Hi, we need a long-range FPV quadcopter in the 7.5 inch propeller class. The dealers we supply sell to small film crews and keen pilots, who fly far out over valleys and coast and want usable footage. They get it built and tested, without a battery. Plan on 3,000 a year. It's a premium product, so cost comes after flight time and reliability.

It has to carry a 22.2 V pack of up to 0.9 kg with an XT60 plug, plus a 160 g action camera on the usual three-prong M5 mount. I want half an hour of hover on 8 Ah, so 355 W on average at most, and rotors good for 19,000 rpm under load. Keep it under 800 g without pack and action camera, and let it fit a 520 x 450 mm case with the propellers on. The pilot's own camera must see 50 degrees to either side with no blade in the way, and tilt by hand from level to 35 degrees up. The footage must not wobble. Radio control (868/915 MHz) and video have to hold whichever way it points, the pilot needs its position, and he must be able to find it by ear in long grass. Dry weather only, -10 to 40 C.

Owners repair these themselves. Keep to the usual interfaces: 5 mm propeller bore, motors on four M3 screws on a 19 mm circle, control boards on 30.5 x 30.5 mm, RP-SMA video antennas. A broken arm must come off without soldering. Our maker does small machining, plastics and circuit boards, with assembly by hand. They don't work carbon fibre and can't wind motors.

# The design

**What the brief comes down to**

Full load is 727 g of craft, 900 g of pack and 160 g of camera: 1,787 g, or 4.4 N a rotor in hover. At 19,000 rpm I expect about 19 N from a three-blade 7.5 inch propeller (thrust coefficient 0.12), so I size the arms for 20 N.

**1. Keeping the blades out of the picture**

The front motors stand 270 mm apart and the rear ones 249 mm, with 199 mm between the rows. The camera sits in a nose ahead of the front arms. In plan the front discs begin about 60 degrees off straight ahead, at the worst tilt.

- A square layout on the same 199 mm pitch, with the same nose, brings the blades in at about 45 degrees. It fails the 50 asked.
- The case would allow front motors up to 329 mm apart, but longer arms bend more for a view that nobody asked for.

Front and rear discs clear each other by 8.8 mm.

**2. Arms that bend, and can be changed**

A one-piece frame would be scrapped by one broken arm. So there are four separate arms, clamped between two 3 mm plates by three screws each. The right arms are the left ones turned over, so an owner needs two kinds of spare.

Without carbon fibre I choose phenolic laminate, 12 x 6 mm. The rear arm is the worst case:

- Stress at its outer clamping screw, without the plates' help: 20 N x 129 mm / 52 mm³ = 49 MPa, against about 100.
- Bend over the free 121.5 mm, at a modulus of 7 GPa: about 8 mm at full thrust.

At 4 mm thick it would see 110 MPa and bend 27 mm. Aluminium arms of 4 mm would be three times as stiff for some 25 g more in all, but a crash leaves them bent and the rotor axis off. Laminate springs back or breaks visibly. The price is a soft arm: with about 75 g at its end it swings near 29 Hz.

**3. Half an hour in the air**

Hover needs 4.4 N x 8 m/s of induced flow = 35 W a rotor in theory. With a propeller merit of 0.6 and 85% for motor and controller, four rotors draw about 275 W. An 8 Ah pack holds 178 Wh, and 80% of that lasts 31 minutes, a little less with the video and boards running.

I use a 3 inch pitch, which suits hover. It also limits speed: 76.2 mm x 19,000/60 = 24 m/s of blade advance.

**4. Motors without a winding shop**

The wound stators are bought, 28 mm across with a 9 mm stack. The maker turns the base, bell, steel flux ring and shaft. At 1,250 rpm/V the motor runs 27,750 rpm unloaded on 22.2 V.

| For each rotor | Needed | Motor gives |
|---|---|---|
| Hover, about 9,000 rpm | 0.06 N m | 0.15 N m lasting |
| 19,000 rpm | about 0.27 N m | 0.35 N m for seconds |

There is no gearing. Two 5 x 11 x 5 bearings carry the shaft. Thrust pulls the rotor upward, and a screw, washer and O-ring under the shaft pass it to the lower bearing.

The propeller nut sets the shaft material. A hand's 4 N m puts 4,000 N on the M5 stud, or 282 MPa over 14.2 mm². Titanium grade 5 yields above 800; pure titanium, at about 275, would stretch.

**5. Nose and camera tilt**

Two milled 7075 side plates, 23 mm apart inside, hold the 20 mm wide camera through silicone dampers. Squeezed by 0.15 mm, these hold the tilt by friction and let a finger change it. The camera moves from 1 degree down to 39 up, where it meets the lower crossbar or the top plate.

**6. Boards, heat and power**

The body has a 20 mm bay between deck and top plate. The pack is strapped onto the top plate, and the straps pass under it through gaps in the side panels. The boards stand on silicone grommets on the 30.5 mm pattern. Beneath them a 1.5 mm aluminium spreader takes the switches' heat through soft pads: an estimated 9 W with four motors at 20 A, still to be tested. Vents in panels and deck let air through, which rules out rain.

The firmware holds bursts to 120 A; the XT60 bears 60 A lasting. The main rail has no fuse.

**7. Links that hold at any heading**

Two control dipoles stand roughly at right angles, one across under the nose and one upright at the tail. Two video antennas lean 15.5 degrees outward. A satellite receiver sits under the tail's hood, and a buzzer in the bay helps the search. A plain 5 V buzzer would fall silent when a crash throws the pack off, so this one has its own small cell and sounds when the pack's power goes. After a normal landing the owner stops it with a pin, through the rear vent of the left side panel.

The upright dipole's lower whip passes about 6 mm from the rear left propeller. Left hanging, it could be pushed into the blades by grass. So a 2 mm laminate guide under the deck holds it below them: the whip's thick end goes down through a hole, and the whip slides back into a slot too narrow for that end to come up again. It is drawn taut and fixed there with a drop of silicone. At full thrust the bent arm turns by 1.5 x 8 / 121.5 = 0.1 rad. That brings the disc, 27 mm above the arm, about 2.3 mm nearer to the whip and leaves 3.7 mm.

**8. Cables**

- Three 18 AWG leads run along each arm under taped-on covers, then over the plates to the speed controller's edges.
- Two 12 AWG leads run from the tail socket and its anti-spark filter to the speed controller.
- Small units plug into the flight controller.

**Making**

| Pieces | Material and process | What it asks of the shape |
|---|---|---|
| Three plates, four arms, whip guide | phenolic laminate, routed | flat, rounded inner corners, no die |
| Guards, tail mount, antenna and camera holders, receiver tray | TPU, injection moulded | draft, walls kept even |
| Propellers, side panels, wire covers | PC, injection moulded | draft, thin edges that still fill |
| Camera dampers | silicone, compression moulded | plain stepped disc |
| Nose plates | 7075, milled, anodised | lands and pockets from the flanks |
| Motor base and bell | 7075, turned, milled, anodised | round features on one axis |
| Flux ring; shaft | steel, turned and coated; titanium, turned and ground | plain diameters |
| Two circuit boards | FR4 | holes for grommets |
| Heat spreader | 5052 sheet, laser cut | flat |

Bought: stators, magnets, bearings, camera, video module, receivers, antennas, buzzer, LED strips, connectors, anti-spark filter, capacitor, thermal pads, grommets, O-rings, cables, standoffs and fasteners.

**Assembly**

1. Lay the arms on the bottom plate, add the deck with its press nuts and standoffs, and screw up from below.
2. Build and balance the motors. Fit the guards, then the motors; two of each motor's four screws also hold its guard.
3. Fit spreader, pads and speed controller; solder the motor leads, capacitor and battery leads; add the wire covers, then the flight controller.
4. Build the nose with its camera and screw it on. Add the lower dipole's holder, then thread in the dipole.
5. Fit the video module, with the whip guide under two of its screws, and the receiver. Tape the buzzer to the deck, then fit battery inlet and tail.
6. Plug in the looms; fit side panels, top plate, camera base and dipole bracket.
7. Thread in the upright dipole, draw its lower whip taut in the guide and fix it with silicone. Fit the antennas, test, and fit the propellers last.

To change an arm, unscrew its motor and peel off the lead cover. The upright dipole's bracket stands on the top plate, so cut the silicone at the whip guide and draw the lower whip up out of its hole. Lift the top plate (eight screws), take out one stack nut and the arm's three screws, and slide the arm out. The leads stay soldered. Once the top plate is back on, draw the whip taut in the guide again and fix it with fresh silicone before the motors run: left loose, it can reach the blades.

**Check against the brief**

- Under 800 g: met, 727 g.
- Case of 520 x 450 mm: met, 461 x 390 mm over the discs.
- View of 50 degrees a side: met, 60 in plan. The corners of the 155 degree lens may still catch a blade.
- Tilt from level to 35 degrees: range met, to 39. Whether the dampers' 0.15 mm squeeze outlasts the parts' tolerances, and so holds the tilt, must be worked out.
- Pack of 0.9 kg and camera of 160 g: at a steady 20 N the arm sees 49 MPa against about 100. That leaves out the screw hole's notch and fatigue, so its strength in flight isn't shown until both are worked out; hard landings and the mounts are to be tested.
- Half an hour at 355 W: to be tested; 275 W estimated for the rotors alone. On 80% of the pack, half an hour allows 284 W in all, so the draw of video and boards has to be added up first.
- 19,000 rpm: to be tested, and for bursts only.
- Footage without wobble: to be tested, and my main doubt. The arms are soft, and the TPU base lets the action camera nod. Stiffer arms are the first change if it fails.
- Control and video at any heading, position: to be tested.
- Found by ear: to be tested, in long grass and with the pack thrown off. The buzzer's own cell keeps it sounding, but the bay around it muffles it; if it is too faint, it must move outside.
- -10 to 40 C: to be tested, the speed controller first, then the buzzer's cell, which lies close behind the warm video module.
- Usual interfaces, arm change without soldering, the maker's limits: met.
- 3,000 a year: not shown; the hours to build and balance 12,000 motors by hand need a sum.
- Cost: not costed.

Two more weak spots. With the arms straight, the lower dipole's holder clears flat ground by only 0.1 mm, and the upright dipole's lower whip by less than 1 mm. With pack and camera on, 3.7 N a foot (4.4 N less the weight at the arm's end) bends the front arms about 0.6 mm and the rear ones 1.5 mm, so both touch the ground: the guards' feet must be made taller. The whip also has only 3.7 mm to the rear left propeller at full thrust. The soft bracket above can sway and use up part of that. If whip and blades meet, 1.8 kg may fall on someone. That the whip stays clear of them at full thrust, with the arm bent, is to be tested before release; if it doesn't, the bracket must move inward.

design.py (build123d, millimetres) builds the pieces and their assembly, and ends with product, the parts list, where each made piece names the folder of its shop programs. Its other words: bodies: what moves as one, the first standing still; joins: how the copies of a body hold; joints: a tree, each at 0 in the pose drawn; holds_by: the pair that keeps a setting, or hand, or load; flexible: thin and springy; stops: copies that meet at the end of a range; cables: drawn only; order: each copy with the way it comes from, and how far; show: about six seconds of the product at work; in_place: wound, tied or threaded where it sits; yearly: how many are made in a year; spec: the ratings, loads, sizes and flows of such a product; drives: what moves each axis; tools: tool points with their payload; balances: it walks, flies, swims or balances. Part 1 of 2:

FILE: design.py
"""7.5 inch long-range FPV quadcopter with a deadcat frame. The nose points to -y; the craft's left side is +x."""

import math
from functools import cache

from build123d import *


ON = (Align.CENTER, Align.CENTER, Align.MIN)
UNDER = (Align.CENTER, Align.CENTER, Align.MAX)
DRAFT, SHUT_OFF = 1, 3  # degrees on the moulded pieces
M3_CLEAR, M25_CLEAR, M2_CLEAR, TAPPING_PILOT = 3.3, 2.7, 2.4, 1.7

# Frame: heights above the floor
ARM_Z, ARM_T, PLATE_T, TOP_T, BAY = 7.5, 6, 3, 2, 20
BOTTOM_Z = ARM_Z - PLATE_T
CLAMP_Z = ARM_Z + ARM_T
DECK_Z = CLAMP_Z + PLATE_T
TOP_Z = DECK_Z + BAY
ROOF_Z = TOP_Z + TOP_T

# Arms of the left side: motor axis, heading, and distances inward from the motor to the plates' lobe and to the long cover's start
FRONT = dict(motor=(135, -99.5), heading=-10, horn=-1, lobe=88, cover=20.5)
REAR = dict(motor=(124.5, 99.5), heading=46, horn=1, lobe=121.5, cover=26)
ARM_W, ROOT_X, ROOT_GAP = 12, 22, 0.2  # the roots meet under the stack
PAD = [(-16, -6, 8), (-8, -10.4, 4), (11, -10.4, 4.5), (12.5, 0, 5), (19, 5, 2.5), (19, 10.4, 2.5), (-8, 10.4, 4), (-16, 6, 8)]
MOTOR_PCD, SHAFT_WINDOW = 19, 8  # the 19 x 19 M3 motor pattern, measured through the centre
MOTOR_HOLES = [(MOTOR_PCD / 2 * math.cos(a), MOTOR_PCD / 2 * math.sin(a)) for a in map(math.radians, (45, 135, 225, 315))]
LOBE_TIP, LOBE_TAPER, LOBE_SCREW, WAIST_X = 2.5, 7.5, 7.5, 24
ROOT_SCREWS = [(7, -76), (6.5, -24.5)]
PRESS_NUT_HOLE, PRESS_NUT_D, PRESS_NUT_H, PRESS_NUT_WELL = 4.2, 6.3, 1.5, 6.7

# Stack, video bay and standoffs
STACK_Y, STACK_PITCH = -46, 30.5  # the 30.5 x 30.5 stack pattern
VIDEO_Y, VIDEO_PITCH, VIDEO_W, VIDEO_H = 45, 25.5, 33.5, 13  # the 25.5 x 25.5 M2 video pattern
FRONT_POST, MID_POST, REAR_POST = (11.8, -87), (10.5, 0), (13, 77)
POST_D, POST_SEAT, POST_SINK = 5, 5.2, 1
CHIN_Y, CHIN_X, DECK_END = -104, 17.5, 122.5  # the deck runs on under the tail as its floor
COAX_SLOT = (0, -95.5, 8, 4)  # x, y, length and width of the way for the lower dipole's lead
# Rows of x, y, width and length: a window that bares the video module's base, and ways for air ahead of it and behind
DECK_VENTS = [(0, VIDEO_Y, 18, 18), (0, VIDEO_Y - 20, 18, 4.5), (13, VIDEO_Y + 21.5, 4, 8), (-13, VIDEO_Y + 21.5, 4, 8)]

# Top plate
TOP_X, TOP_END, BROW_X, BROW_Y = 15.7, 81.4, 22, -125.5
BROW = [(BROW_X, BROW_Y, 2), (BROW_X, -112, 3), (TOP_X, -103, 4)]
SLOT_X = (2.8, 8.5)
SLOT_ROWS = [(-71, -64.5), (-59, -39.5), (-35, -13.5), (15, 22), (28, 45), (52, 71.5)]
SLOT_RAKE, SLOT_R = 1.5, 1.6

# Nose cage: outlines are (y, z, corner radius)
CAGE_X, WEB_T, CHEEK_T = 11.5, 4, 5.5
PIVOT = (-122.5, 19)
CROSSBARS, CROSSBAR_D, CROSSBAR_SEAT, CROSSBAR_SINK = [(-136.5, 5), (-108, 32.5)], 4, 3.6, 1
CROSSBAR_NECK = (3.4, 1.8)  # diameter and length of a crossbar's ends
CHEEK = [(-140.1, 1.6, 3.3), (-139, 20, 12), (-130, TOP_Z, 4), (-104, TOP_Z, 3), (-91, 16, 4), (-91, ARM_Z, 1), (-118, ARM_Z, 8), (-134, 1.6, 3.3)]
RAIL_Z, FOOT_TOP, CHIN_BOSS_R, CHEEK_BEVEL = 31.5, 17.8, 4.2, 0.6
EAR, NOSE_SCREW = [(BROW_Y, RAIL_Z, 1), (-117, RAIL_Z, 1), (-117, TOP_Z, 1), (BROW_Y, TOP_Z, 1)], (18, -121.3)
FOOT_SCREWS = [(CAGE_X + CHEEK_T / 2, -100.5), (CAGE_X + CHEEK_T / 2, -94.5)]
FOOT_TAP = 7
RING_D, RECESS_D, DAMPER_BORE, DAMPER_WEB = 17, 14, 11, 2.3
CHEEK_WINDOW = [(-111, 19.5, 2), (-97, 19.5, 2), (-102, 27, 2), (-111, 27, 2)]
CAMERA_W, CAMERA_H, CAMERA_FRONT, CAMERA_BACK, CAMERA_HOLES, CAMERA_TILT = 20, 23.3, 14.5, 11, 6, 10
TILT_RANGE = (-11.3, 29.3)  # either way from CAMERA_TILT, until the lens meets the lower crossbar or the top plate
DAMPER_T, DAMPER_FLANGE, DAMPER_SQUEEZE = 4, 14.5, 0.15

# Action camera base: the three-prong mount with an M5 bolt
BASE_T, BASE_END, BASE_EDGE_R, PRONG_FLARE = 3, -80.5, 0.8, 2
PRONG_R, PRONG_RISE, PRONG_MID, PRONG_GAP, PRONG_SPAN, PRONG_FLOOR = 7.5, 11.2, 3.3, 3.1, 19.9, 3.4
PRONG_LIP, SADDLE_H, RIB_KNEE, RIB_END = 5.5, 6.5, (-98, 9.5), -90.5  # a saddle between the prongs; behind them, it and three ribs run out toward the rear screws
PRONG_HOLE, PRONG_NUT, PRONG_NUT_DEEP = 5.3, 8.1, 2.5

# Side panels: rows of y, outer x at the deck and outer x at the top plate
PANEL = [(-91.2, 16, 16), (-82, 17.5, 16.5), (-62, 24.8, 23.4), (-54, 26.4, 23.4), (-28.5, 23.6, 23.4), (-18, 19.3, 19.3), (TOP_END - 0.2, 19.3, 19.3)]
PANEL_T, LUG_T, LUG_R, LUG_HOLE = 1.6, 1.8, 4.2, 5.5
PANEL_PEG, PEG_D, PEG_L, PEG_FOOT = (15.5, 4), 2.2, 2.4, 2.4  # holds the lower edge in the deck
STRAP_GAPS, STRAP_DEEP = [(-62, -26), (9, 55)], 3  # the battery straps pass straight through, under the top plate
COAX_NOTCH = (57.5, 62)  # the upright dipole's lead enters here, clear of the strap
WIRE_NOTCHES = [(-84, -69, 7), (-16, -4.6, 5)]  # from y, to y, height
USB_WINDOWS = [(STACK_Y, 31.4, 13, 11), (VIDEO_Y, 23, 13, 8)]  # for the USB-C plugs of flight controller and video module
PANEL_VENTS = [(y, 23, 5, 8) for y in (STACK_Y - 13, STACK_Y + 13, VIDEO_Y - 21, VIDEO_Y - 12, VIDEO_Y + 12, VIDEO_Y + 21)]
LED_STRIP = (35, 31.3, 50, 3.4, 1.2)  # y, z, length, width, thickness

# Guards and wire covers
GUARD_FLOOR, GUARD_WALL, GUARD_PLAY, GUARD_OPEN, GUARD_TAIL = 2, 1.5, 0.1, -7.5, -16
GUARD_PROUD, GUARD_RIM_R, GUARD_HEEL_R, GUARD_TAIL_T = 0.6, 0.7, 1.2, 1
FOOT_TOP_D, FOOT_TIP_D, FOOT_TIP_R = 22, 7.5, 4
SCREW_WELL, SCREW_FLOOR = 6.2, 1  # two motor screws bear on the arm itself, and two hold the guard by a thin floor
COVER_H, COVER_W, COVER_TOP, COVER_T, COVER_FOOT = 4.4, 8.8, 5.8, 0.9, 10.6
COVER_SHORT, COVER_BEFORE, COVER_AFTER = 10.5, 7, 11

# Motor 2809, 12 slots and 14 poles
BELL_D, BELL_LIP_D, BELL_Z, BELL_BAND, BELL_CEILING, SEAT_Z, SEAT_D = 34.4, 33.2, 4.8, (8.5, 12), 17.9, 20.2, 13.5
BELL_SHOULDER, BELL_RIM, BELL_DISH = (16.1, 18.4), (14.9, 19.4), 19.6
HUB_D, HUB_Z = 9, 16.2
SPOKES, VENT_D, VENT_R, WINDOW_FLOOR = 6, 2.5, 14.5, 17
BELL_WINDOW = [(7.6, -3.3, 1.4), (11.2, -5.4, 1.4), (14.8, -4.6, 1.4), (15.7, 0, 8), (14.8, 4.6, 1.4), (11.2, 5.4, 1.4), (7.6, 3.3, 1.4)]
RING_OD, RING_ID, RING_Z, GLUE_GAP = 32.4, 29.8, (5.4, 15.2), 0.04
POLES, MAGNET_ID, MAGNET_ARC, MAGNET_Z = 14, 28.4, 17, (6, 16)
LEDGE_ID, NEST_R, NEST_ARC, NEST_W = 28.8, 14.7, 8, 2.5  # a nest in the bell's ledge seats and spaces each magnet
TEETH, STATOR_D, STATOR_H, STATOR_Z, YOKE_D, TOOTH_W, SHOE_T, SLOT_MOUTH = 12, 28, 9, 6.5, 16, 2.3, 0.8, 1.6
COIL_R, COIL_T, COIL_END = (8.3, 12.8), 1.05, 1.8
TUBE_D, STOP_D, LEG_W, LEG_R, LEG_H, BASE_HUB_D = 13, 14.6, 5.8, 13.5, 3.5, 17
BEARING_D, BEARING_BORE, BEARING_W, BEARING_RACE, BEARING_STOP = 11, 5, 5, 6.9, 9.8  # 685ZZ
BEARING_Z = (2.5, 9.7)
TUBE_TOP = BEARING_Z[1] + BEARING_W
SHAFT_Z, SHAFT_TOP, SHAFT_TIP_R, COLLAR_D, THREAD_Z, SHAFT_TAP = 1.72, 36, 1.5, 6.6, 26, 7
JOURNAL_D, PRESS_D, STUD_D = 4.995, 5.03, 5  # push fit in the bearings; press fit in the bell; M5 stud
BEARING_SEAT = BEARING_D + 0.03  # bonded, since warm aluminium would let a press fit go
WASHER_T = 0.5

# Propeller 7.5 x 3, three blades: rows of radius, leading edge, trailing edge, thickness and the trailing edge's thickness
PROP_D, PROP_PITCH, ROOT_ANGLE, BLADES = 190.5, 76.2, 22.5, 3
PROP_HUB_D, PROP_HUB_H, PROP_HUB_R, ROOT_R, PROP_BORE = 13.6, 7.5, 0.6, 1.5, 5.1  # bore for the M5 shaft
BLADE = [(3.5, 5.3, -5.3, 4.3, 1.3), (8, 5.1, -5.1, 3.8, 1), (13, 5.8, -5.6, 3.2, 0.8), (20, 6.9, -6.5, 2.5, 0.6), (28, 7.6, -7.7, 2.1, 0.5), (37, 7.7, -8.8, 1.9, 0.4),
         (48, 7.2, -8.3, 1.7, 0.4), (60, 6.3, -7.2, 1.55, 0.3), (72, 5.4, -6.2, 1.45, 0.3), (84, 4.4, -5.2, 1.4, 0.3), (90, 3.6, -4.7, 1.35, 0.3), (PROP_D / 2, -0.5, -4.2, 1.2, 0.3)]
# The aerofoil: rows of the share of the chord from the nose, and the shares of the thickness above and below the chord; its rear is kept full, so that the melt reaches the edge
AEROFOIL = [(0.02, 0.3, 0.2), (0.1, 0.6, 0.26), (0.3, 0.76, 0.24), (0.55, 0.72, 0.21), (0.8, 0.54, 0.17), (0.93, 0.3, 0.1), (1, 0, 0)]
BLADE_Z = 3.9
HUB_CORES = (4.7, 1.8, 4)  # radius, diameter and depth of two cores at each blade
GATE_WELL = (2, 0.6)  # diameter and depth of three dimples, one of which sinks the gate below the seat

# Tail mount
TAIL_X, TAIL_T, TAIL_SIDE_T, TAIL_Y, RIDGE_Y, HOUSE_END, TAIL_END, TAIL_BACK_T = 18.2, 2, 3, TOP_END + 0.5, 102, 104, 121, 4.5
ROOF_SLOPE, HOOD_X, HOOD_STEP, EAVE_X, SLEEVE_D = 17.5, 10, 1.5, 16.8, 8
HOOD_GROOVES, GROOVE_PITCH, GROOVE_W, GROOVE_DEEP, GROOVE_START = 7, 2.2, 1, 0.4, 5
TAIL_SCREW, TAIL_PILOT = (15, TAIL_END - TAIL_BACK_T / 2), 6  # from below into the back wall
SOCKET, ANTENNA_LEAN, SOCKET_DECK_T, SMA_HOLE = (8.9, 110, 31.5), 15.5, 2.5, 6.5  # RP-SMA bulkhead sockets
ANTENNA_L, HEAD_R, HEAD_END_R, HEAD_RISE, HEAD_TURN, STEM_D = 106.5, 10.3, 5.5, 9, 12, 3.2
GPS_W, GPS_T, GPS_EDGE_T, GPS_BARB = 18, 6, 4, 0.7
GPS_SEAT, GPS_LIP_W, GPS_LIP_H, GPS_LIP_R = 10, 14, 2, 0.5  # the receiver's middle along the hood, and the lip that holds it snug against the rear wall
XT60_W, XT60_H, XT60_PINS, XT60_SCREWS, XT60_FLANGE_T, XT60_CUP = 15.6, 8.2, 7.2, 22, 3, 4  # XT60 panel socket, its flange inside the wall
XT60_Y, XT60_Z = TAIL_END - TAIL_BACK_T, DECK_Z + XT60_H / 2 + 0.1
FILTER, FILTER_TIE_Y = (15, 18, 6.8), 100  # in its sleeve, tied to the deck

# Receiver dipoles and their holders
DIPOLE_L, DIPOLE_BODY, DIPOLE_D, NECK_L, DIPOLE_NECK, STUB_L, STUB_D = 150, 25, 5.5, 3, 3, 12.5, 2.2
LOW_DIPOLE = (0, -112, 3)
MAST, MAST_RAKE, MAST_LEAN = (25, 83, 68.5), 25, 3
EYE_T, EYE_R, EYE_AT = 2.6, 2.9, 14  # closed eyes: the whips bend, and are threaded through them
COLUMN_X, COLUMN_Y, COLUMN_BEVEL, COLUMN_R, TAB_X, STUB_HOLE = (-11.5, -3.5), (-2.9, 5), 3, 1.5, 6.5, 3.2
COLUMN_POCKETS, LEG_POCKET, POCKET_W, POCKET_DEEP = [(-11, -3.5), (3.5, 11)], (76, 46.5, 9), 3.8, 4.5
BRACKET_FOOT_T, BRACKET_FOOT_R, KNEE_Z = 2.5, 6, 51
BRACKET_PEG, BRACKET_PEG_D = (8.4, 76.6), 3.2  # in the top plate, so that the bracket can't swivel on its screw
HOLDER_T, HOLDER_W, HOLDER_RAIL, HOLDER_END, HOLDER_BRIDGE = 2, 6, 3.5, -91, 2.5
WHIP_GUIDE = [(10, 29.5, 2.5), (15.5, 29.5, 2.5), (32.6, 46.5, 3), (32.6, 61.5, 3), (10, 61.5, 2.5)]
WHIP_SEAT = 61.9  # from the upright dipole's middle down to the guide; the whip's thick end starts just below it
WHIP_SLOT, WHIP_HOLE = (-2.7, 9, 1.8), (-5.3, 4.4)  # y from the seat, then length and width, or diameter

# Boards and small units
BOARD_T, GROMMET_H, GROMMET_D, BOARD_HOLE = 1.6, 6, 6, 4
ESC_SIZE, BOARD_R = (42, 42), 3
ESC_TONGUE = (12, 25.5)  # x and y of its corner; it carries the battery pads clear of the flight controller
FC_SIZE = (36.5, 36.5)
FET_X, SPREADER_T, HEAT_PAD = 15.35, 1.5, (4, 24, 1.5)  # the pads are squeezed by 0.3 under the two rows of low switches
SPREADER_RELIEF = 3.5  # from the axes of the rear arms' root screws
GROMMET_Z = [DECK_Z + SPREADER_T + k * GROMMET_H for k in (0, 1)]
ESC_Z, FC_Z = [z + (GROMMET_H - BOARD_T) / 2 for z in GROMMET_Z]
PHASE_PAD_X, PHASE_PAD_Y, BATTERY_PAD, BATTERY_HOLE, CAP_PAD, CAP_HOLE = 19.2, (2, 6, 10), (7.8, 22.4), 3, (2.5, 23), 0.9
SIDE_SOCKETS, LIGHT_SOCKET_X, WIRE_D = {"buzzer": -8.2, "gps": -1, "receiver": 7.2}, 8.45, 0.8  # JST SH: y along the flight controller's right edge, and x along its rear edge
CAP_D, CAP_L, CAP_Y, CAP_LEAD = 10, 20, -18.5, 0.6  # leads 5 apart
TIE_Y, TIE_W, TIE_T = -7, 2.5, 1
RECEIVER, RECEIVER_Y, BUZZER, BUZZER_Y = (22, 13, 4), 14, (18, 11, 8), 68
TRAY_FLOOR, TRAY_WALL, TRAY_DEEP, TRAY_PLAY, BOSS_D, BOSS_H = 1.2, 1.4, 2.8, 0.3, 5, 6.5
BARB, CATCH_W = 0.8, 4
RECEIVER_SCREWS = [(-14, 0), (14, 0)]


def tan(degrees):
    return math.tan(math.radians(degrees))


def rounded(corners):
    """A face from corners (x, y) or (x, y, radius)."""
    if sum(a[0] * b[1] - a[1] * b[0] for a, b in zip(corners, corners[1:] + corners[:1])) < 0:
        corners = corners[::-1]
    points, runs = [Vector(c[0], c[1]) for c in corners], []
    for k, corner in enumerate(corners):
        here, radius = points[k], corner[2] if len(corner) > 2 else 0
        back, on = (points[k - 1] - here).normalized(), (points[(k + 1) % len(points)] - here).normalized()
        half = math.radians(back.get_angle(on)) / 2
        if radius and half < 1.56:
            reach, bulge = radius / math.tan(half), radius / math.sin(half) - radius
            runs.append([here + back * reach, here + (back + on).normalized() * bulge, here + on * reach])
        else:
            runs.append([here])
    edges = []
    for run, following in zip(runs, runs[1:] + runs[:1]):
        edges += [Edge.make_three_point_arc(*run)] if len(run) == 3 else []
        edges.append(Edge.make_line(run[-1], following[0]))
    return Face(Wire(edges))


def turned(profile):
    with BuildPart() as part:
        revolve(Plane.XZ * rounded(profile), Axis.Z)
    return part.part


def both_sides(half):
    """An outline or a list of holes of the left side, and its mirror image."""
    return [*half, *[(-c[0], *c[1:]) for c in reversed(half)]]


def square(pitch, y=0):
    return [(sx * pitch / 2, y + sy * pitch / 2) for sx in (1, -1) for sy in (-1, 1)]


def along(arm, inward, across=0):
    """The place in plan that lies so far inward from an arm's motor, and so far to the rear of its centre line."""
    p = Vector(-inward, across).rotate(Axis.Z, arm["heading"]) + Vector(*arm["motor"])
    return p.X, p.Y


def edge(arm, x, side):
    """The point at x on an arm's rear (1) or front (-1) edge."""
    x0, y0 = along(arm, 0, side * ARM_W / 2)
    return x, y0 + (x - x0) * tan(arm["heading"])


def on_arm(arm, corner):
    """A place in plan, in the arm's own coordinates."""
    p = (Vector(*corner[:2]) - Vector(*arm["motor"])).rotate(Axis.Z, -arm["heading"])
    return p.X, p.Y, *corner[2:]


def lobe(arm):
    """The tongue of the lower plates that lies along an arm."""
    tip, shoulder = arm["lobe"], arm["lobe"] + LOBE_TAPER
    return [(*along(arm, *place), 2) for place in ((shoulder, -ARM_W / 2), (tip, -LOBE_TIP), (tip, LOBE_TIP), (shoulder, ARM_W / 2))]


def pad_outline(horn):
    return [(u, horn * v, r) for u, v, r in PAD][::horn]


LOBE_SCREWS = [along(arm, arm["lobe"] + LOBE_SCREW) for arm in (FRONT, REAR)]
ARM_SCREWS = both_sides(LOBE_SCREWS + ROOT_SCREWS)
STACK_SCREWS = square(STACK_PITCH, STACK_Y)
PRESS_NUTS = ARM_SCREWS + STACK_SCREWS
VIDEO_SCREWS = square(VIDEO_PITCH, VIDEO_Y)
TRAY_SCREWS = [(x, y + RECEIVER_Y) for x, y in RECEIVER_SCREWS]
DECK_POSTS = both_sides([MID_POST, REAR_POST])


# ---------------------------------------------------------------- carbon frame

def arm_body(arm, root, holes):
    with BuildPart() as part:
        extrude(rounded(pad_outline(arm["horn"]) + [on_arm(arm, c) for c in root]), ARM_T)
        with Locations(*MOTOR_HOLES, *[on_arm(arm, h) for h in holes]):
            Hole(M3_CLEAR / 2)
        Hole(SHAFT_WINDOW / 2)
    return part.part


def make_front_arm():
    x, y = ROOT_GAP / 2, STACK_Y - ROOT_GAP / 2
    root = [(*edge(FRONT, ROOT_X, 1), 6), (ROOT_X, y, 1), (x, y, 1), (*edge(FRONT, x, -1), 1)]
    return arm_body(FRONT, root, [LOBE_SCREWS[0], ROOT_SCREWS[0], STACK_SCREWS[0]])


def make_rear_arm():
    x, y = ROOT_GAP / 2, STACK_Y + ROOT_GAP / 2
    root = [(*edge(REAR, x, 1), 1), (x, y, 1), (ROOT_X, y, 1), (*edge(REAR, ROOT_X, -1), 10)]
    return arm_body(REAR, root, [LOBE_SCREWS[1], ROOT_SCREWS[1], STACK_SCREWS[1]])


def make_bottom_plate():
    half = [(CHIN_X, CHIN_Y, 2.5), (*edge(FRONT, CHIN_X, -1), 3), *lobe(FRONT), (*edge(FRONT, WAIST_X, 1), 6),
            (*edge(REAR, WAIST_X, -1), 10), *lobe(REAR), (*edge(REAR, 6, 1), 6)]
    with BuildPart() as plate:
        extrude(rounded(both_sides(half)), PLATE_T)
        with Locations(*ARM_SCREWS, *STACK_SCREWS, *both_sides([FRONT_POST, *FOOT_SCREWS])):
            Hole(M3_CLEAR / 2)
        with Locations(*[(x, y, PLATE_T) for x, y in both_sides([FRONT_POST])]):
            Cylinder(POST_SEAT / 2, POST_SINK, align=UNDER, mode=Mode.SUBTRACT)
        with BuildSketch():
            with Locations(COAX_SLOT[:2]):
                SlotOverall(*COAX_SLOT[2:], rotation=90)
        extrude(amount=PLATE_T, mode=Mode.SUBTRACT)
    return plate.part


def make_clamping_plate():
    side = PANEL[-1][1]
    half = [(*edge(FRONT, 4, -1), 4), *lobe(FRONT), (*edge(FRONT, WAIST_X, 1), 3), (PANEL[3][1], PANEL[3][0], 10),
            (*edge(REAR, WAIST_X - 1, -1), 8), *lobe(REAR), (*edge(REAR, side, 1), 2), (side, DECK_END, 4)]
    with BuildPart() as plate:
        extrude(rounded(both_sides(half)), PLATE_T)
        with Locations(*PRESS_NUTS):
            Hole(PRESS_NUT_HOLE / 2)
        with Locations(*[(x, y, PLATE_T) for x, y in PRESS_NUTS]):
            Cylinder(PRESS_NUT_WELL / 2, PRESS_NUT_H, align=UNDER, mode=Mode.SUBTRACT)
        with Locations(*DECK_POSTS, *both_sides([(CAP_D / 2 + TIE_T, TIE_Y), (FILTER[0] / 2 + TIE_T, FILTER_TIE_Y)])):
            Hole(M3_CLEAR / 2)
        with Locations(*VIDEO_SCREWS, *TRAY_SCREWS, *both_sides([TAIL_SCREW, PANEL_PEG])):
            Hole(M2_CLEAR / 2)
        with BuildSketch():
            for x, y, width, length in DECK_VENTS:
                with Locations((x, y)):
                    RectangleRounded(width, length, 1.8)
        extrude(amount=PLATE_T, mode=Mode.SUBTRACT)
    return plate.part


def make_top_plate():
    half = [*BROW, (TOP_X, REAR_POST[1] - 9, 6), (REAR_POST[0] + 3.8, REAR_POST[1] - 3, 4), (REAR_POST[0] + 3.8, TOP_END, 3)]
    with BuildPart() as plate:
        extrude(rounded(both_sides(half)), TOP_T)
        with Locations(*DECK_POSTS, BRACKET_PEG, *both_sides([FRONT_POST, NOSE_SCREW])):
            Hole(M3_CLEAR / 2)
        for front, back in SLOT_ROWS:
            for side in (1, -1):
                inner, outer = side * SLOT_X[0], side * SLOT_X[1]
                slot = [(inner, front + SLOT_RAKE), (outer, front), (outer, back - SLOT_RAKE), (inner, back)]
                extrude(rounded([(*c, SLOT_R) for c in slot]), TOP_T, mode=Mode.SUBTRACT)
    return plate.part


# ---------------------------------------------------------------- nose

def cheek_lands():
    """The outlines, in y and z, of what stands proud of a side plate's web."""
    with BuildSketch() as lands:
        with Locations(PIVOT):
            Circle(RING_D / 2)
        with Locations(CROSSBARS[0]):
            Circle(CHIN_BOSS_R)
        add(rounded([(-140, RAIL_Z), (-112, RAIL_Z, 2.2), (-110, 29, 2), (-95, 29), (-95, 40), (-140, 40)]))
        add(rounded([(CHIN_Y, 0), (-85, 0), (-85, FOOT_TOP), (CHIN_Y, FOOT_TOP, 2)]))
    return lands.sketch


@cache
def make_left_side_plate():
    inside = Plane.YZ.offset(CAGE_X)
    with BuildPart() as plate:
        extrude(inside * rounded(CHEEK), WEB_T)
        extrude(inside * (cheek_lands() & rounded(CHEEK)), CHEEK_T)
        extrude(inside * rounded(EAR), BROW_X - CAGE_X)
        faces = plate.faces().filter_by(Plane.YZ).group_by(Axis.X)
        bosses = [face for face in faces[2] if face.center().Y < PIVOT[0] + 1 and face.center().Z < RAIL_Z]
        chamfer([e for face in (*faces[0], *bosses) for e in face.edges()], CHEEK_BEVEL)
        extrude(inside * rounded(CHEEK_WINDOW), CHEEK_T, mode=Mode.SUBTRACT)
        with Locations(inside):
            with Locations(PIVOT):
                Hole(DAMPER_BORE / 2)
            with Locations((*PIVOT, DAMPER_WEB)):
                Cylinder(RECESS_D / 2, CHEEK_T, align=ON, mode=Mode.SUBTRACT)
            with Locations(*CROSSBARS):
                Hole(M2_CLEAR / 2)
                Cylinder(CROSSBAR_SEAT / 2, CROSSBAR_SINK, align=ON, mode=Mode.SUBTRACT)
        with Locations((*NOSE_SCREW, RAIL_Z)):
            Cylinder(1.5, TOP_Z - RAIL_Z, align=ON, mode=Mode.SUBTRACT)
        with Locations(*[(x, y, ARM_Z) for x, y in FOOT_SCREWS]):
            Cylinder(1.5, FOOT_TAP, align=ON, mode=Mode.SUBTRACT)
            Cylinder(1.25, FOOT_TAP + 1.5, align=ON, mode=Mode.SUBTRACT)
    return plate.part


def make_right_side_plate():
    return mirror(make_left_side_plate(), Plane.YZ)


def make_camera_damper():
    """Stands on the camera's flank; its flange and plug are squeezed by the side plate, and hold the tilt."""
    with BuildPart() as damper:
        Cylinder(DAMPER_FLANGE / 2, CAGE_X - CAMERA_W / 2 + DAMPER_SQUEEZE, align=ON)
        Cylinder(DAMPER_BORE / 2 + DAMPER_SQUEEZE, DAMPER_T, align=ON)
        chamfer(damper.edges().sort_by(Axis.Z)[-1], 0.6)
        with GridLocations(0, CAMERA_HOLES, 1, 2):
            Hole(1.05)
    return damper.part


def make_action_camera_base():
    y, top, lean, reach = BROW_Y + PRONG_R, PRONG_RISE + PRONG_R, PRONG_RISE * tan(DRAFT), PRONG_SPAN / 2 + PRONG_FLARE
    with BuildPart() as prongs:
        with BuildSketch(Plane.YZ):
            with BuildLine():
                Polyline((BROW_Y + lean, PRONG_RISE), (BROW_Y, 0), (RIB_END, 0), (RIB_END, BASE_T), RIB_KNEE, (y + PRONG_R - lean, PRONG_RISE))
                ThreePointArc((y + PRONG_R - lean, PRONG_RISE), (y, top - lean), (BROW_Y + lean, PRONG_RISE))
            make_face()
        extrude(amount=reach, both=True)
        slim = top * tan(0.6)
        flank = [(reach + 1, 0), (reach + 1, BASE_T), (PRONG_SPAN / 2, BASE_T, PRONG_FLARE), (PRONG_SPAN / 2 - slim, top), (PRONG_MID / 2 + PRONG_GAP + slim, top),
                 (PRONG_MID / 2 + PRONG_GAP, BASE_T), (PRONG_MID / 2, BASE_T), (PRONG_MID / 2 - slim, top)]
        extrude(Plane.XZ.offset(-BROW_Y) * rounded(both_sides(flank)), BROW_Y - RIB_END, mode=Mode.INTERSECT)
    with BuildPart() as saddle:
        side = [(BROW_Y, 0), (RIB_END, 0), (RIB_END, BASE_T), (y + PRONG_R + 2, SADDLE_H), (y, SADDLE_H), (BROW_Y + PRONG_LIP * tan(DRAFT), PRONG_LIP)]
        extrude(Plane.YZ * rounded(side), PRONG_MID + PRONG_GAP, both=True)
        with Locations(Plane.YZ * Pos(y, PRONG_RISE)):
            Hole(PRONG_RISE - PRONG_FLOOR)
    with BuildPart() as base:
        extrude(rounded(both_sides([*BROW, (TOP_X, BASE_END, 3)])), BASE_T)
        fillet(base.edges().group_by(Axis.Z)[-1], BASE_EDGE_R)
        add([prongs.part, saddle.part])
        with Locations(*both_sides([FRONT_POST, NOSE_SCREW])):
            Hole(M3_CLEAR / 2)
        add(prong_bolt_way(), mode=Mode.SUBTRACT)
    return base.part


def prong_bolt_way():
    """The way of the M5 bolt through the prongs, with the pocket for its nut."""
    with BuildPart() as way:
        with Locations(Plane.YZ * Pos(BROW_Y + PRONG_R, PRONG_RISE)):
            Cone(PRONG_HOLE / 2 - 0.1, PRONG_HOLE / 2 + 0.15, PRONG_SPAN + 2)
        with BuildSketch(Plane.YZ.offset(PRONG_SPAN / 2 - PRONG_NUT_DEEP)):
            with Locations((BROW_Y + PRONG_R, PRONG_RISE)):
                RegularPolygon(PRONG_NUT / 2, 6, major_radius=False)
        extrude(amount=PRONG_NUT_DEEP + 1)
    return way.part


# ---------------------------------------------------------------- side panels

def panel_body(inset, rows=PANEL, inner=0):
    """All that lies between x = inner and the left panel's skin, less inset."""
    sections = [Plane.XZ.offset(-y) * rounded([(inner, DECK_Z), (low - inset, DECK_Z), (high - inset, TOP_Z), (inner, TOP_Z)]) for y, low, high in rows]
    return Solid.make_loft([s.outer_wire() for s in sections], ruled=True)


@cache
def make_left_side_panel():
    front, end, (peg_x, peg_y) = PANEL[0][0], PANEL[-1][0], PANEL_PEG
    fx, mx, rx = (post[0] - LUG_R for post in (FRONT_POST, MID_POST, REAR_POST))
    rim, wall = TOP_X - 1, PANEL[-1][2] - PANEL_T
    shelf = [(30, front), (fx, front, 3), (fx, FRONT_POST[1] + LUG_R, 3), (rim, FRONT_POST[1] + LUG_R + 1), (rim, -LUG_R - 1), (mx, -LUG_R, 3), (mx, LUG_R, 3), (rim, LUG_R + 1),
             (rim, STRAP_GAPS[1][1]), (wall, COAX_NOTCH[0]), (wall, COAX_NOTCH[1]), (rim, COAX_NOTCH[1] + 1), (rim, REAR_POST[1] - LUG_R - 1), (rx, REAR_POST[1] - LUG_R, 3), (rx, end, 3), (30, end)]
    foot = [(30, peg_y - PEG_FOOT), (peg_x - PEG_FOOT, peg_y - PEG_FOOT, 2), (peg_x - PEG_FOOT, peg_y + PEG_FOOT, 2), (30, peg_y + PEG_FOOT)]
    with BuildPart() as lugs:
        extrude(Plane.XY.offset(TOP_Z) * rounded(shelf), -2 * LUG_T)
        extrude(Plane.XY.offset(DECK_Z) * rounded(foot), 2 * LUG_T)
        slope = 30 * tan(0.6)
        between = [(0, DECK_Z + LUG_T - slope), (30, DECK_Z + LUG_T), (30, TOP_Z - LUG_T), (0, TOP_Z - LUG_T + slope)]
        extrude(Plane.XZ * rounded(between), 100, both=True, mode=Mode.SUBTRACT)
    with BuildPart() as panel:
        add(panel_body(0))
        add(panel_body(PANEL_T, inner=-1) - lugs.part, mode=Mode.SUBTRACT)
        with Locations(FRONT_POST, MID_POST, REAR_POST):
            Hole(LUG_HOLE / 2)
        with Locations((*PANEL_PEG, DECK_Z)):
            Cylinder(PEG_D / 2, PEG_L, align=UNDER)
        with BuildSketch(Plane.YZ):
            for start, stop, height in WIRE_NOTCHES:
                with Locations(((start + stop) / 2, DECK_Z)):
                    RectangleRounded(stop - start, 2 * height, 1.5)
            for start, stop in STRAP_GAPS:
                add(rounded([(start, TOP_Z + 1), (start + 1, TOP_Z - STRAP_DEEP, 1.5), (stop - 1, TOP_Z - STRAP_DEEP, 1.5), (stop, TOP_Z + 1)]))
            for y, z, length, height in USB_WINDOWS + PANEL_VENTS:
                with Locations((y, z)):
                    RectangleRounded(length, height, 1.4)
        extrude(amount=30, mode=Mode.SUBTRACT)
    return panel.part


def make_right_side_panel():
    return mirror(make_left_side_panel(), Plane.YZ)


# ---------------------------------------------------------------- guards and wire covers

def guard_hollow():
    with BuildPart() as hollow:
        Cone(1.5, SHAFT_WINDOW / 2, ARM_Z - 2.5, align=UNDER)
    return hollow.part


@cache
def make_guard_a():
    """For the rear left and front right arms; z = 0 is the arm's underside."""
    seat = rounded([(-30, -ARM_W / 2), *PAD, (-30, ARM_W / 2)]).outer_wire()
    skin, height = Face(seat.offset_2d(GUARD_PLAY + GUARD_WALL)), ARM_T + GUARD_PROUD
    with BuildPart() as wall:
        extrude(skin, height, dir=(0, 0, 1), taper=DRAFT)
        fillet(wall.edges().group_by(Axis.Z)[-1], GUARD_RIM_R)
        extrude(Face(seat.offset_2d(GUARD_PLAY)), height, dir=(0, 0, 1), taper=-0.6, mode=Mode.SUBTRACT)
        split(bisect_by=Plane(origin=(GUARD_OPEN, 0, 0), z_dir=(1, 0, -tan(SHUT_OFF))))
    with BuildPart() as guard:
        extrude(skin, GUARD_FLOOR, dir=(0, 0, -1))
        fillet(guard.edges().group_by(Axis.Z)[0], GUARD_HEEL_R)
        side = [(GUARD_TAIL, 0), (GUARD_TAIL, -GUARD_TAIL_T, 0.5), (-FOOT_TOP_D / 2 - 0.5, -GUARD_FLOOR), (30, -GUARD_FLOOR), (30, 0)]
        extrude(Plane.XZ * rounded(side), 20, both=True, mode=Mode.INTERSECT)
        add(wall.part)
        add(turned([(0, -ARM_Z), (FOOT_TIP_D / 2, -ARM_Z, FOOT_TIP_R), (FOOT_TOP_D / 2 - 0.5, -GUARD_FLOOR), (0, -GUARD_FLOOR)]))
        for k, (x, y) in enumerate(MOTOR_HOLES):
            with Locations((x, y, -SCREW_FLOOR * (k % 2))):
                Cone(SCREW_WELL / 2 + 0.15, SCREW_WELL / 2, ARM_Z, align=UNDER, mode=Mode.SUBTRACT)
                Hole(M3_CLEAR / 2)
        add(guard_hollow(), mode=Mode.SUBTRACT)
    return guard.part


def make_guard_b():
    return mirror(make_guard_a(), Plane.XZ)


def cover_room():
    """Half the section of the way under a wire cover."""
    x, top = COVER_W / 2 - COVER_T, COVER_H - COVER_T
    return [(x, 0), (x - 0.1, top - 1.1), (COVER_TOP / 2 - 0.4, top)]


def cover_ends(length):
    lean = COVER_H * tan(SHUT_OFF)
    return extrude(Plane.XZ * rounded([(0, 0), (-lean, COVER_H), (lean - length, COVER_H), (-length, 0)]), COVER_FOOT, both=True, mode=Mode.PRIVATE)


def wire_cover(length):
    skin = [(COVER_FOOT / 2, 0), (COVER_FOOT / 2, COVER_T), (COVER_W / 2, COVER_T), (COVER_W / 2 - 0.1, COVER_H - 1.5), (COVER_TOP / 2, COVER_H)]
    with BuildPart() as cover:
        extrude(Plane.YZ * rounded(both_sides(skin)), -length)
        extrude(Plane.YZ * rounded(both_sides(cover_room())), -length, mode=Mode.SUBTRACT)
        add(cover_ends(length), mode=Mode.INTERSECT)
    return cover.part


def make_front_wire_cover():
    return wire_cover(FRONT["lobe"] - COVER_BEFORE - FRONT["cover"])


def make_rear_wire_cover():
    return wire_cover(REAR["lobe"] - COVER_BEFORE - REAR["cover"])


def make_root_wire_cover():
    return wire_cover(COVER_SHORT)


# ---------------------------------------------------------------- motor

def tube(outer, inner, z0, z1):
    with BuildPart() as part:
        with BuildSketch(Plane.XY.offset(z0)):
            Circle(outer / 2)
            Circle(inner / 2, mode=Mode.SUBTRACT)
        extrude(amount=z1 - z0)
    return part.part


def base_outline():
    with BuildSketch() as cross:
        Circle(BASE_HUB_D / 2)
        for angle in (45, 135):
            SlotOverall(2 * LEG_R, LEG_W, rotation=angle)
        fillet([v for v in cross.vertices() if abs(math.hypot(v.X, v.Y) - BASE_HUB_D / 2) < 0.01 and abs(v.Y) > 0.01], 2.2)
    return cross.sketch


def make_motor_base():
    post, seat = (TUBE_D - GLUE_GAP) / 2, BEARING_SEAT / 2
    profile = [(seat + 0.3, 0), (LEG_R + 1, 0), (LEG_R + 1, LEG_H), (STOP_D / 2, LEG_H), (STOP_D / 2, STATOR_Z), (post, STATOR_Z),
               (post, TUBE_TOP - 0.3), (post - 0.3, TUBE_TOP), (seat + 0.3, TUBE_TOP), (seat, TUBE_TOP - 0.3), (seat, BEARING_Z[1]), (BEARING_STOP / 2, BEARING_Z[1]),
               (BEARING_STOP / 2, BEARING_Z[0] + BEARING_W), (seat, BEARING_Z[0] + BEARING_W), (seat, 0.3)]
    with BuildPart() as base:
        revolve(Plane.XZ * rounded(profile), Axis.Z)
        extrude(base_outline(), TUBE_TOP, mode=Mode.INTERSECT)
        with Locations(*MOTOR_HOLES):
            Hole(1.5)
    return base.part


def bell_arcs():
    """The barrel's curves, in r and z: down to the lip, up the flank and round the shoulder."""
    low, high = ((BELL_D / 2, z) for z in BELL_BAND)
    flank = Edge.make_tangent_arc(high, (0, 1), BELL_SHOULDER)
    return Edge.make_tangent_arc(low, (0, -1), (BELL_LIP_D / 2, BELL_Z)), flank, Edge.make_tangent_arc(BELL_SHOULDER, flank % 1, BELL_RIM)


def magnet_nest():
    with BuildSketch() as nest:
        SlotArc(CenterArc((0, 0), NEST_R, -NEST_ARC / 2, NEST_ARC, mode=Mode.PRIVATE), NEST_W)
    return nest.sketch


def make_motor_bell():
    """With its ring, magnets and shaft it is balanced to G6.3 by dabs of epoxy under the ceiling"""
    bore, r = BEARING_BORE / 2, BELL_D / 2
    with BuildPart() as bell:
        with BuildSketch(Plane.XZ):
            with BuildLine():
                Polyline(BELL_RIM, (SEAT_D / 2 + 0.6, BELL_DISH), (SEAT_D / 2, SEAT_Z), (bore, SEAT_Z), (bore, HUB_Z), (HUB_D / 2, HUB_Z), (HUB_D / 2, BELL_CEILING),
                         (LEDGE_ID / 2, BELL_CEILING), (LEDGE_ID / 2, RING_Z[1]), (RING_OD / 2, RING_Z[1]), (RING_OD / 2, BELL_Z), (BELL_LIP_D / 2, BELL_Z))
                Line((r, BELL_BAND[0]), (r, BELL_BAND[1]))
                add(bell_arcs())
            make_face()
        revolve(axis=Axis.Z)
        with BuildSketch(Plane.XY.offset(RING_Z[1])):
            with PolarLocations(0, POLES):
                add(magnet_nest())
        extrude(amount=MAGNET_Z[1] - RING_Z[1], mode=Mode.SUBTRACT)
        with BuildSketch(Plane.XY.offset(WINDOW_FLOOR)):
            with PolarLocations(0, SPOKES):
                add(rounded(BELL_WINDOW))
            with PolarLocations(VENT_R, SPOKES, 180 / SPOKES):
                Circle(VENT_D / 2)
        extrude(amount=SEAT_Z, mode=Mode.SUBTRACT)
    return bell.part


def make_flux_ring():
    return tube(RING_OD - GLUE_GAP, RING_ID, *RING_Z)


def make_motor_shaft():
    profile = [(0, SHAFT_Z + SHAFT_TAP + 2.7), (1.25, SHAFT_Z + SHAFT_TAP + 2), (1.25, SHAFT_Z + SHAFT_TAP), (1.5, SHAFT_Z + SHAFT_TAP), (1.5, SHAFT_Z), (JOURNAL_D / 2 - 0.3, SHAFT_Z),
               (JOURNAL_D / 2, SHAFT_Z + 0.3), (JOURNAL_D / 2, TUBE_TOP), (COLLAR_D / 2, TUBE_TOP), (COLLAR_D / 2, HUB_Z), (PRESS_D / 2, HUB_Z), (PRESS_D / 2, SEAT_Z - 0.4),
               (STUD_D / 2, SEAT_Z), (STUD_D / 2, SHAFT_TOP, SHAFT_TIP_R), (0, SHAFT_TOP)]
    with BuildPart() as shaft:
        revolve(Plane.XZ * rounded(profile), Axis.Z)
    return shaft.part


def make_magnet():
    with BuildPart() as magnet:
        section = [(MAGNET_ID / 2, MAGNET_Z[0]), (RING_ID / 2 - 0.02, MAGNET_Z[0]), (RING_ID / 2 - 0.02, MAGNET_Z[1]), (MAGNET_ID / 2, MAGNET_Z[1])]
        revolve(Plane.XZ.rotated((0, 0, -MAGNET_ARC / 2)) * rounded(section), Axis.Z, MAGNET_ARC)
    return magnet.part


def make_stator():
    with BuildPart() as stator:
        with BuildSketch(Plane.XY.offset(STATOR_Z)):
            Circle(STATOR_D / 2)
            Circle(STATOR_D / 2 - SHOE_T, mode=Mode.SUBTRACT)
            with PolarLocations(STATOR_D / 2, TEETH, 180 / TEETH):
                Rectangle(3, SLOT_MOUTH, mode=Mode.SUBTRACT)
            with PolarLocations((STATOR_D + YOKE_D) / 4 - 0.4, TEETH):
                Rectangle((STATOR_D - YOKE_D) / 2, TOOTH_W)
            Circle(YOKE_D / 2)
            Circle(TUBE_D / 2, mode=Mode.SUBTRACT)
        extrude(amount=STATOR_H)
    return stator.part


def make_winding():
    """Twelve coils, and the ring of links between them under the yoke."""
    with BuildPart() as coil:
        with BuildSketch(Plane.YZ.offset(COIL_R[0])):
            with Locations((0, STATOR_Z + STATOR_H / 2)):
                RectangleRounded(TOOTH_W + 2 * COIL_T, STATOR_H + 2 * COIL_END, 1.6)
                Rectangle(TOOTH_W, STATOR_H, mode=Mode.SUBTRACT)
        extrude(amount=COIL_R[1] - COIL_R[0])
    with BuildPart() as winding:
        add(tube(2 * COIL_R[0] + 2, 2 * COIL_R[0] - 1, STATOR_Z - 1.5, STATOR_Z - 0.4))
        with PolarLocations(0, TEETH):
            add(coil.part)
    return winding.part


def make_bearing_outer():
    return tube(BEARING_D, BEARING_RACE + 0.2, 0, BEARING_W)


def make_bearing_inner():
    return tube(BEARING_RACE, BEARING_BORE, 0, BEARING_W)


def make_o_ring():
    with BuildPart() as ring:
        Torus(3, 0.5)
    return ring.part


# ---------------------------------------------------------------- propellers

def chord(row):
    """The trailing and the leading end of a blade's chord, as (y, z); the blade lies along x and turns anticlockwise."""
    radius, lead, trail, thick, _ = row
    rise = (lead - trail) * min(PROP_PITCH / (2 * math.pi * radius), tan(ROOT_ANGLE))
    middle = BLADE_Z - thick / 5
    return Vector(trail, middle - rise / 2), Vector(lead, middle + rise / 2)


def aerofoil(row):
    """A cambered section with a round nose and a thin tail."""
    (trail, lead), (thick, tail) = chord(row), row[3:]
    point = lambda share, rise, way: lead + (trail - lead) * share + Vector(0, way * (rise * (thick - 0.3 * tail) + share * tail / 2))
    points = [*[point(share, above, 1) for share, above, _ in AEROFOIL[::-1]], lead, *[point(share, below, -1) for share, _, below in AEROFOIL]]
    steps = [math.sqrt(share) for share, _, _ in AEROFOIL]
    skin = Edge.make_spline(points, parameters=[*[1 - s for s in steps[::-1]], 1, *[1 + s for s in steps]])
    return Plane.YZ.offset(row[0]) * Face(Wire([skin, Edge.make_line(points[-1], points[0])]))


@cache
def make_propeller_ccw():
    hub = lambda z: PROP_HUB_D / 2 - z * tan(DRAFT)
    with BuildPart() as blade:
        loft([aerofoil(row) for row in BLADE])
    radius, diameter, depth = HUB_CORES
    with BuildPart() as propeller:
        with Locations(Pos(0, 0, -PROP_HUB_H) * Rot(0, 0, 180 / BLADES)):
            Cone(hub(-PROP_HUB_H), hub(2 * PROP_HUB_H), 3 * PROP_HUB_H, align=ON)
        with PolarLocations(0, BLADES):
            add(blade.part)
        fillet([e for e in propeller.faces().filter_by(GeomType.CONE).edges() if e.geom_type == GeomType.BSPLINE], ROOT_R)
        Cylinder(PROP_D, PROP_HUB_H, align=ON, mode=Mode.INTERSECT)
        fillet(propeller.faces().filter_by(GeomType.PLANE).sort_by(Axis.Z)[-1].edges(), PROP_HUB_R)
        Cone(PROP_BORE / 2 + PROP_HUB_H * tan(0.6), PROP_BORE / 2, PROP_HUB_H, align=ON, mode=Mode.SUBTRACT)
        with PolarLocations(radius, BLADES, 180):
            Cylinder(GATE_WELL[0] / 2, GATE_WELL[1], align=ON, mode=Mode.SUBTRACT)
        with PolarLocations(radius, 2 * BLADES, 90 / BLADES):
            Cone(diameter / 2, diameter / 2 - depth * tan(DRAFT), depth, align=ON, mode=Mode.SUBTRACT)
    return propeller.part


def make_propeller_cw():
    return mirror(make_propeller_ccw(), Plane.XZ)


# ---------------------------------------------------------------- tail and antenna holders

SOCKETS = [Pos(side * SOCKET[0], *SOCKET[1:]) * Rot(0, side * ANTENNA_LEAN, 0) for side in (1, -1)]
HOOD = Pos(0, TAIL_Y, ROOF_Z) * Rot(ROOF_SLOPE, 0, 0)
GPS_AT = HOOD * Pos(0, GPS_SEAT, -HOOD_STEP - TAIL_T)

def tail_block(inset):
    """The tail's outer body, or with inset the room inside it, which is open below and to the front."""
    low, lean = DECK_Z - inset, tan(DRAFT)
    front, x = TAIL_Y - inset, TAIL_X - bool(inset) * TAIL_SIDE_T
    gable = SOCKET[2] + SOCKET[0] * tan(ANTENNA_LEAN) - bool(inset) * SOCKET_DECK_T / math.cos(math.radians(ANTENNA_LEAN))
    back = TAIL_END - bool(inset) * TAIL_BACK_T
    with BuildPart() as house:
        side = [(front, low), (HOUSE_END - inset + 30 * lean, low), (HOUSE_END - inset, low + 30), (front + 30 * tan(SHUT_OFF), low + 30)]
        extrude(Plane.YZ * rounded(side), TAIL_X, both=True)
        eave = [(x, low), (x - 22 * lean, low + 22), (EAVE_X - inset, low + 24), (EAVE_X - inset - 0.2, low + 30)] if not inset else [(x, low), (x - 30 * lean, low + 30)]
        extrude(Plane.XZ * rounded(both_sides(eave)), -TAIL_END, mode=Mode.INTERSECT)
        split(bisect_by=Plane(HOOD * Pos(0, 0, -HOOD_STEP - inset)), keep=Keep.BOTTOM)
    with BuildPart() as deck:
        end = [(x, low), (x - 22 * lean, low + 22)]
        extrude(Plane.XZ.offset(-RIDGE_Y + 3) * rounded(both_sides(end)), RIDGE_Y - 3 - back)
        extrude(Plane.XZ * rounded([(30, 0), (30, gable - 30 * tan(ANTENNA_LEAN)), (0, gable), (-30, gable - 30 * tan(ANTENNA_LEAN)), (-30, 0)]), -130, mode=Mode.INTERSECT)
        if inset:
            split(bisect_by=Plane(origin=(0, back, low), z_dir=(0, 1, lean)), keep=Keep.BOTTOM)
    return house.part + deck.part


@cache
def make_tail_mount():
    """Carries the satellite receiver between two barbed ribs and behind a lip under its hood, the two antenna sockets and the battery socket."""
    post_x, post_y = REAR_POST
    tall = BAY - LUG_T
    with BuildPart() as hood:
        extrude(Plane(HOOD) * Plane.XZ.location * rounded(both_sides([(HOOD_X + HOOD_STEP + 0.5, -HOOD_STEP - 0.5), (HOOD_X, 0)])), -30)
        for k in range(HOOD_GROOVES):
            x = (k - (HOOD_GROOVES - 1) / 2) * GROOVE_PITCH
            groove = [(x - GROOVE_W / 2, 0), (x - GROOVE_W / 4, -GROOVE_DEEP), (x + GROOVE_W / 4, -GROOVE_DEEP), (x + GROOVE_W / 2, 0)]
            extrude(Plane(HOOD) * Plane.XZ.offset(-GROOVE_START).location * rounded(groove), -30, mode=Mode.SUBTRACT)
        split(bisect_by=Plane(origin=(0, HOUSE_END, DECK_Z + 30), z_dir=(0, 1, tan(DRAFT))), keep=Keep.BOTTOM)
        split(bisect_by=Plane(origin=(0, TAIL_Y, DECK_Z), z_dir=(0, 1, -tan(SHUT_OFF))))
    with BuildPart() as tail:
        add(tail_block(0))
        add(hood.part)
        add(tail_block(TAIL_T), mode=Mode.SUBTRACT)
        split(bisect_by=Plane.XY.offset(ROOF_Z + (RIDGE_Y - TAIL_Y) * tan(ROOF_SLOPE)), keep=Keep.BOTTOM)
        for side in (1, -1):
            r = SLEEVE_D / 2
            web = TAIL_X - TAIL_SIDE_T + 0.1
            sleeve = [(post_x - r, post_y - r, r - 0.5), (post_x + r + 0.5, post_y - r, r - 0.5), (post_x + r + 0.5, TAIL_Y + 3), (web, TAIL_Y + 3), (web, TAIL_Y - 0.1), (post_x - r, TAIL_Y - 0.1, r - 0.5)]
            extrude(Plane.XY.offset(DECK_Z) * rounded([(side * c[0], *c[1:]) for c in sleeve]), tall, taper=0.6)
            with Locations((side * post_x, post_y, DECK_Z)):
                Cone(POST_D / 2 + tall * tan(0.6), POST_D / 2, tall, align=ON, mode=Mode.SUBTRACT)
            x, y, z = (GPS_W + TRAY_PLAY) / 2, GPS_W / 2 - 3, -GPS_EDGE_T
            rib = [(x, 0.5), (x, z), (x - GPS_BARB, z), (x - GPS_BARB, z - 0.4), (x + 0.2, z - 1.8), (x + TRAY_WALL - 0.2, z - 1.8), (x + TRAY_WALL, 0.5)]
            rail = extrude(GPS_AT * Plane.XZ.location * rounded([(side * u, v) for u, v in rib]), GPS_W, both=True, mode=Mode.PRIVATE)
            add(rail & extrude(GPS_AT * rounded([(-20, -y), (20, -y), (20, y), (-20, y)]), GPS_W, dir=(0, 0, 1), both=True, mode=Mode.PRIVATE))
        stop = (GPS_AT * Pos(0, -GPS_W / 2, 0)).position
        front, back = lambda z: TAIL_Y + (z - DECK_Z) * tan(SHUT_OFF), lambda z: stop.Y + (z - stop.Z) * tan(DRAFT)
        low, high = stop.Z - GPS_LIP_H, stop.Z + TAIL_T / 2
        lip = [(front(low), low), (back(low), low, GPS_LIP_R), (back(high), high), (front(high), high)]
        extrude(Plane.YZ * rounded(lip), GPS_LIP_W / 2, both=True)
        with Locations(*[(x, y, DECK_Z) for x, y in both_sides([TAIL_SCREW])]):
            Cylinder(TAPPING_PILOT / 2, TAIL_PILOT, align=ON, mode=Mode.SUBTRACT)
        with Locations(*SOCKETS):
            Cylinder(SMA_HOLE / 2, 2 * SOCKET_DECK_T + 1, mode=Mode.SUBTRACT)
        add(battery_socket_way(), mode=Mode.SUBTRACT)
    return tail.part


def battery_socket_way():
    with BuildPart() as way:
        with BuildSketch(Plane.XZ.offset(-TAIL_END)):
            with Locations((0, XT60_Z - 2)):
                Rectangle(XT60_W + 0.6, XT60_H + 4.6)
        extrude(amount=TAIL_BACK_T + 0.4, taper=DRAFT)
        with BuildSketch(Plane.XZ.offset(-TAIL_END)):
            with Locations(*both_sides([(XT60_SCREWS / 2, XT60_Z)])):
                Circle(M25_CLEAR / 2)
        extrude(amount=TAIL_BACK_T + 0.4)
    return way.part


MAST_FRAME = Pos(*MAST) * Rot(-MAST_RAKE, 0, 0)
UPRIGHT = MAST_FRAME * Rot(0, -MAST_LEAN, 0)
COLUMN_FACE = Plane(MAST_FRAME * Pos(COLUMN_X[1], 0, 0) * Rot(0, 90 - MAST_LEAN, 0))


def dipole_bracket_blank():
    """A raked column with two tabs, on an upright leg and a foot."""
    (x0, x1), (y0, y1), lean, top = COLUMN_X, COLUMN_Y, tan(MAST_LEAN), EYE_AT + EYE_T / 2
    slope = tan(DRAFT)
    with BuildPart() as column:
        face = [(x0 + 45 * lean, -45), (x1 + 45 * lean, -45), (x1 - top * lean, top), (x0 + COLUMN_BEVEL - top * lean, top - 5 * slope, COLUMN_R),
                (x0 - (top - COLUMN_BEVEL) * lean, top - COLUMN_BEVEL, COLUMN_R)]
        extrude(Plane.XZ * rounded(face), 10, both=True)
        plan = [(x0 - 2, y0 + 4.5), (x0 + 2.5, y0 + 8 * slope, COLUMN_R), (x1 + 3, y0), (x1 + 3, y1), (x0 - 2, y1 - 13 * slope)]
        extrude(rounded(plan), 50, both=True, mode=Mode.INTERSECT)
        for low, high in COLUMN_POCKETS:
            mouth = Plane(Pos(x1 + 0.1, (y0 + y1) / 2, 0) * Rot(0, 90 - MAST_LEAN, 0))
            with BuildSketch(mouth):
                with Locations((-(low + high) / 2, 0)):
                    RectangleRounded(high - low, POCKET_W, 1)
            extrude(amount=-POCKET_DEEP, taper=MAST_LEAN + DRAFT, mode=Mode.SUBTRACT)
        for z in (EYE_AT, -EYE_AT):
            x = -z * lean
            tab = [(x1 + x - 0.5, -EYE_R), (x + TAB_X, -EYE_R + 11 * slope, COLUMN_R), (x + TAB_X, EYE_R - 11 * slope, COLUMN_R), (x1 + x - 0.5, EYE_R)]
            extrude(Plane.XY.offset(z) * rounded(tab), EYE_T / 2, both=True)
            for way in (1, -1):
                wedge = [(x1 + x, z + way * EYE_T / 2), (x + TAB_X + 1, z + way * (EYE_T / 2 - 11 * slope)), (x + TAB_X + 1, z + way * EYE_T)]
                extrude(Plane.XZ * rounded(wedge), EYE_R + 1, both=True, mode=Mode.SUBTRACT)
        with Locations(Plane.YZ * Pos(0, -0.4, (x0 + x1) / 2)):
            Cone(STUB_HOLE / 2 + 0.2, STUB_HOLE / 2, x1 - x0 + 1, mode=Mode.SUBTRACT)
    post_x, post_y = REAR_POST
    with BuildPart() as foot:
        r, heel = BRACKET_FOOT_R, MAST[0]
        sole = [(post_x - r - 0.5, post_y - r + 1.5, 4), (heel, post_y - r + 0.8), (heel, TOP_END - 0.7), (post_x - r - 0.5, TOP_END - 1, 3)]
        extrude(Plane.XY.offset(ROOF_Z) * rounded(sole), 2 * BRACKET_FOOT_T)
        split(bisect_by=COLUMN_FACE, keep=Keep.BOTTOM)
        split(bisect_by=Plane(origin=(post_x + 3, 0, ROOF_Z + BRACKET_FOOT_T), z_dir=(-tan(0.6), 0, 1)), keep=Keep.BOTTOM)
    with BuildPart() as bracket:
        add(MAST_FRAME * column.part)
        split(bisect_by=Plane.XY.offset(KNEE_Z))
        extrude(bracket.faces().sort_by(Axis.Z)[0], KNEE_Z, dir=(lean * math.cos(math.radians(MAST_RAKE)), 0, -1))
        split(bisect_by=Plane.XY.offset(ROOF_Z))
        with BuildSketch(Plane(origin=(MAST[0] + x1 + 1.6, *LEG_POCKET[:2]), x_dir=(0, 0, 1), z_dir=(1, 0, 0))):
            RectangleRounded(LEG_POCKET[2], POCKET_W, 1)
        extrude(amount=-POCKET_DEEP, taper=DRAFT, mode=Mode.SUBTRACT)
        with Locations((post_x, post_y, ROOF_Z)):
            Cylinder(SCREW_WELL / 2, MAST[2], align=ON, mode=Mode.SUBTRACT)
        add(foot.part)
        with Locations((*BRACKET_PEG, ROOF_Z)):
            Cylinder(BRACKET_PEG_D / 2, TOP_T - 0.1, align=UNDER)
        with Locations((post_x, post_y, ROOF_Z)):
            Cylinder(M3_CLEAR / 2, BRACKET_FOOT_T + 0.1, align=ON, mode=Mode.SUBTRACT)
    return bracket.part


def make_dipole_bracket():
    """The eyes for the upright dipole's necks are drilled through both tabs."""
    with BuildPart() as bracket:
        add(dipole_bracket_blank())
        with Locations(UPRIGHT):
            Cylinder(DIPOLE_NECK / 2, 2 * (EYE_AT + EYE_T), mode=Mode.SUBTRACT)
    return bracket.part


def make_whip_guide():
    """Under the deck; keeps the upright dipole's lower whip off the blades. The whip is drawn taut in the slot and fixed with silicone."""
    seat = (UPRIGHT * Pos(0, 0, -WHIP_SEAT)).position
    with BuildPart() as guide:
        extrude(rounded(WHIP_GUIDE), TOP_T)
        with Locations(*VIDEO_SCREWS[:2]):
            Hole(M2_CLEAR / 2)
        with Locations((seat.X, seat.Y + WHIP_HOLE[0])):
            Hole(WHIP_HOLE[1] / 2)
        with BuildSketch():
            with Locations((seat.X, seat.Y + WHIP_SLOT[0])):
                SlotOverall(*WHIP_SLOT[1:], rotation=90)
        extrude(amount=TOP_T, mode=Mode.SUBTRACT)
    return guide.part
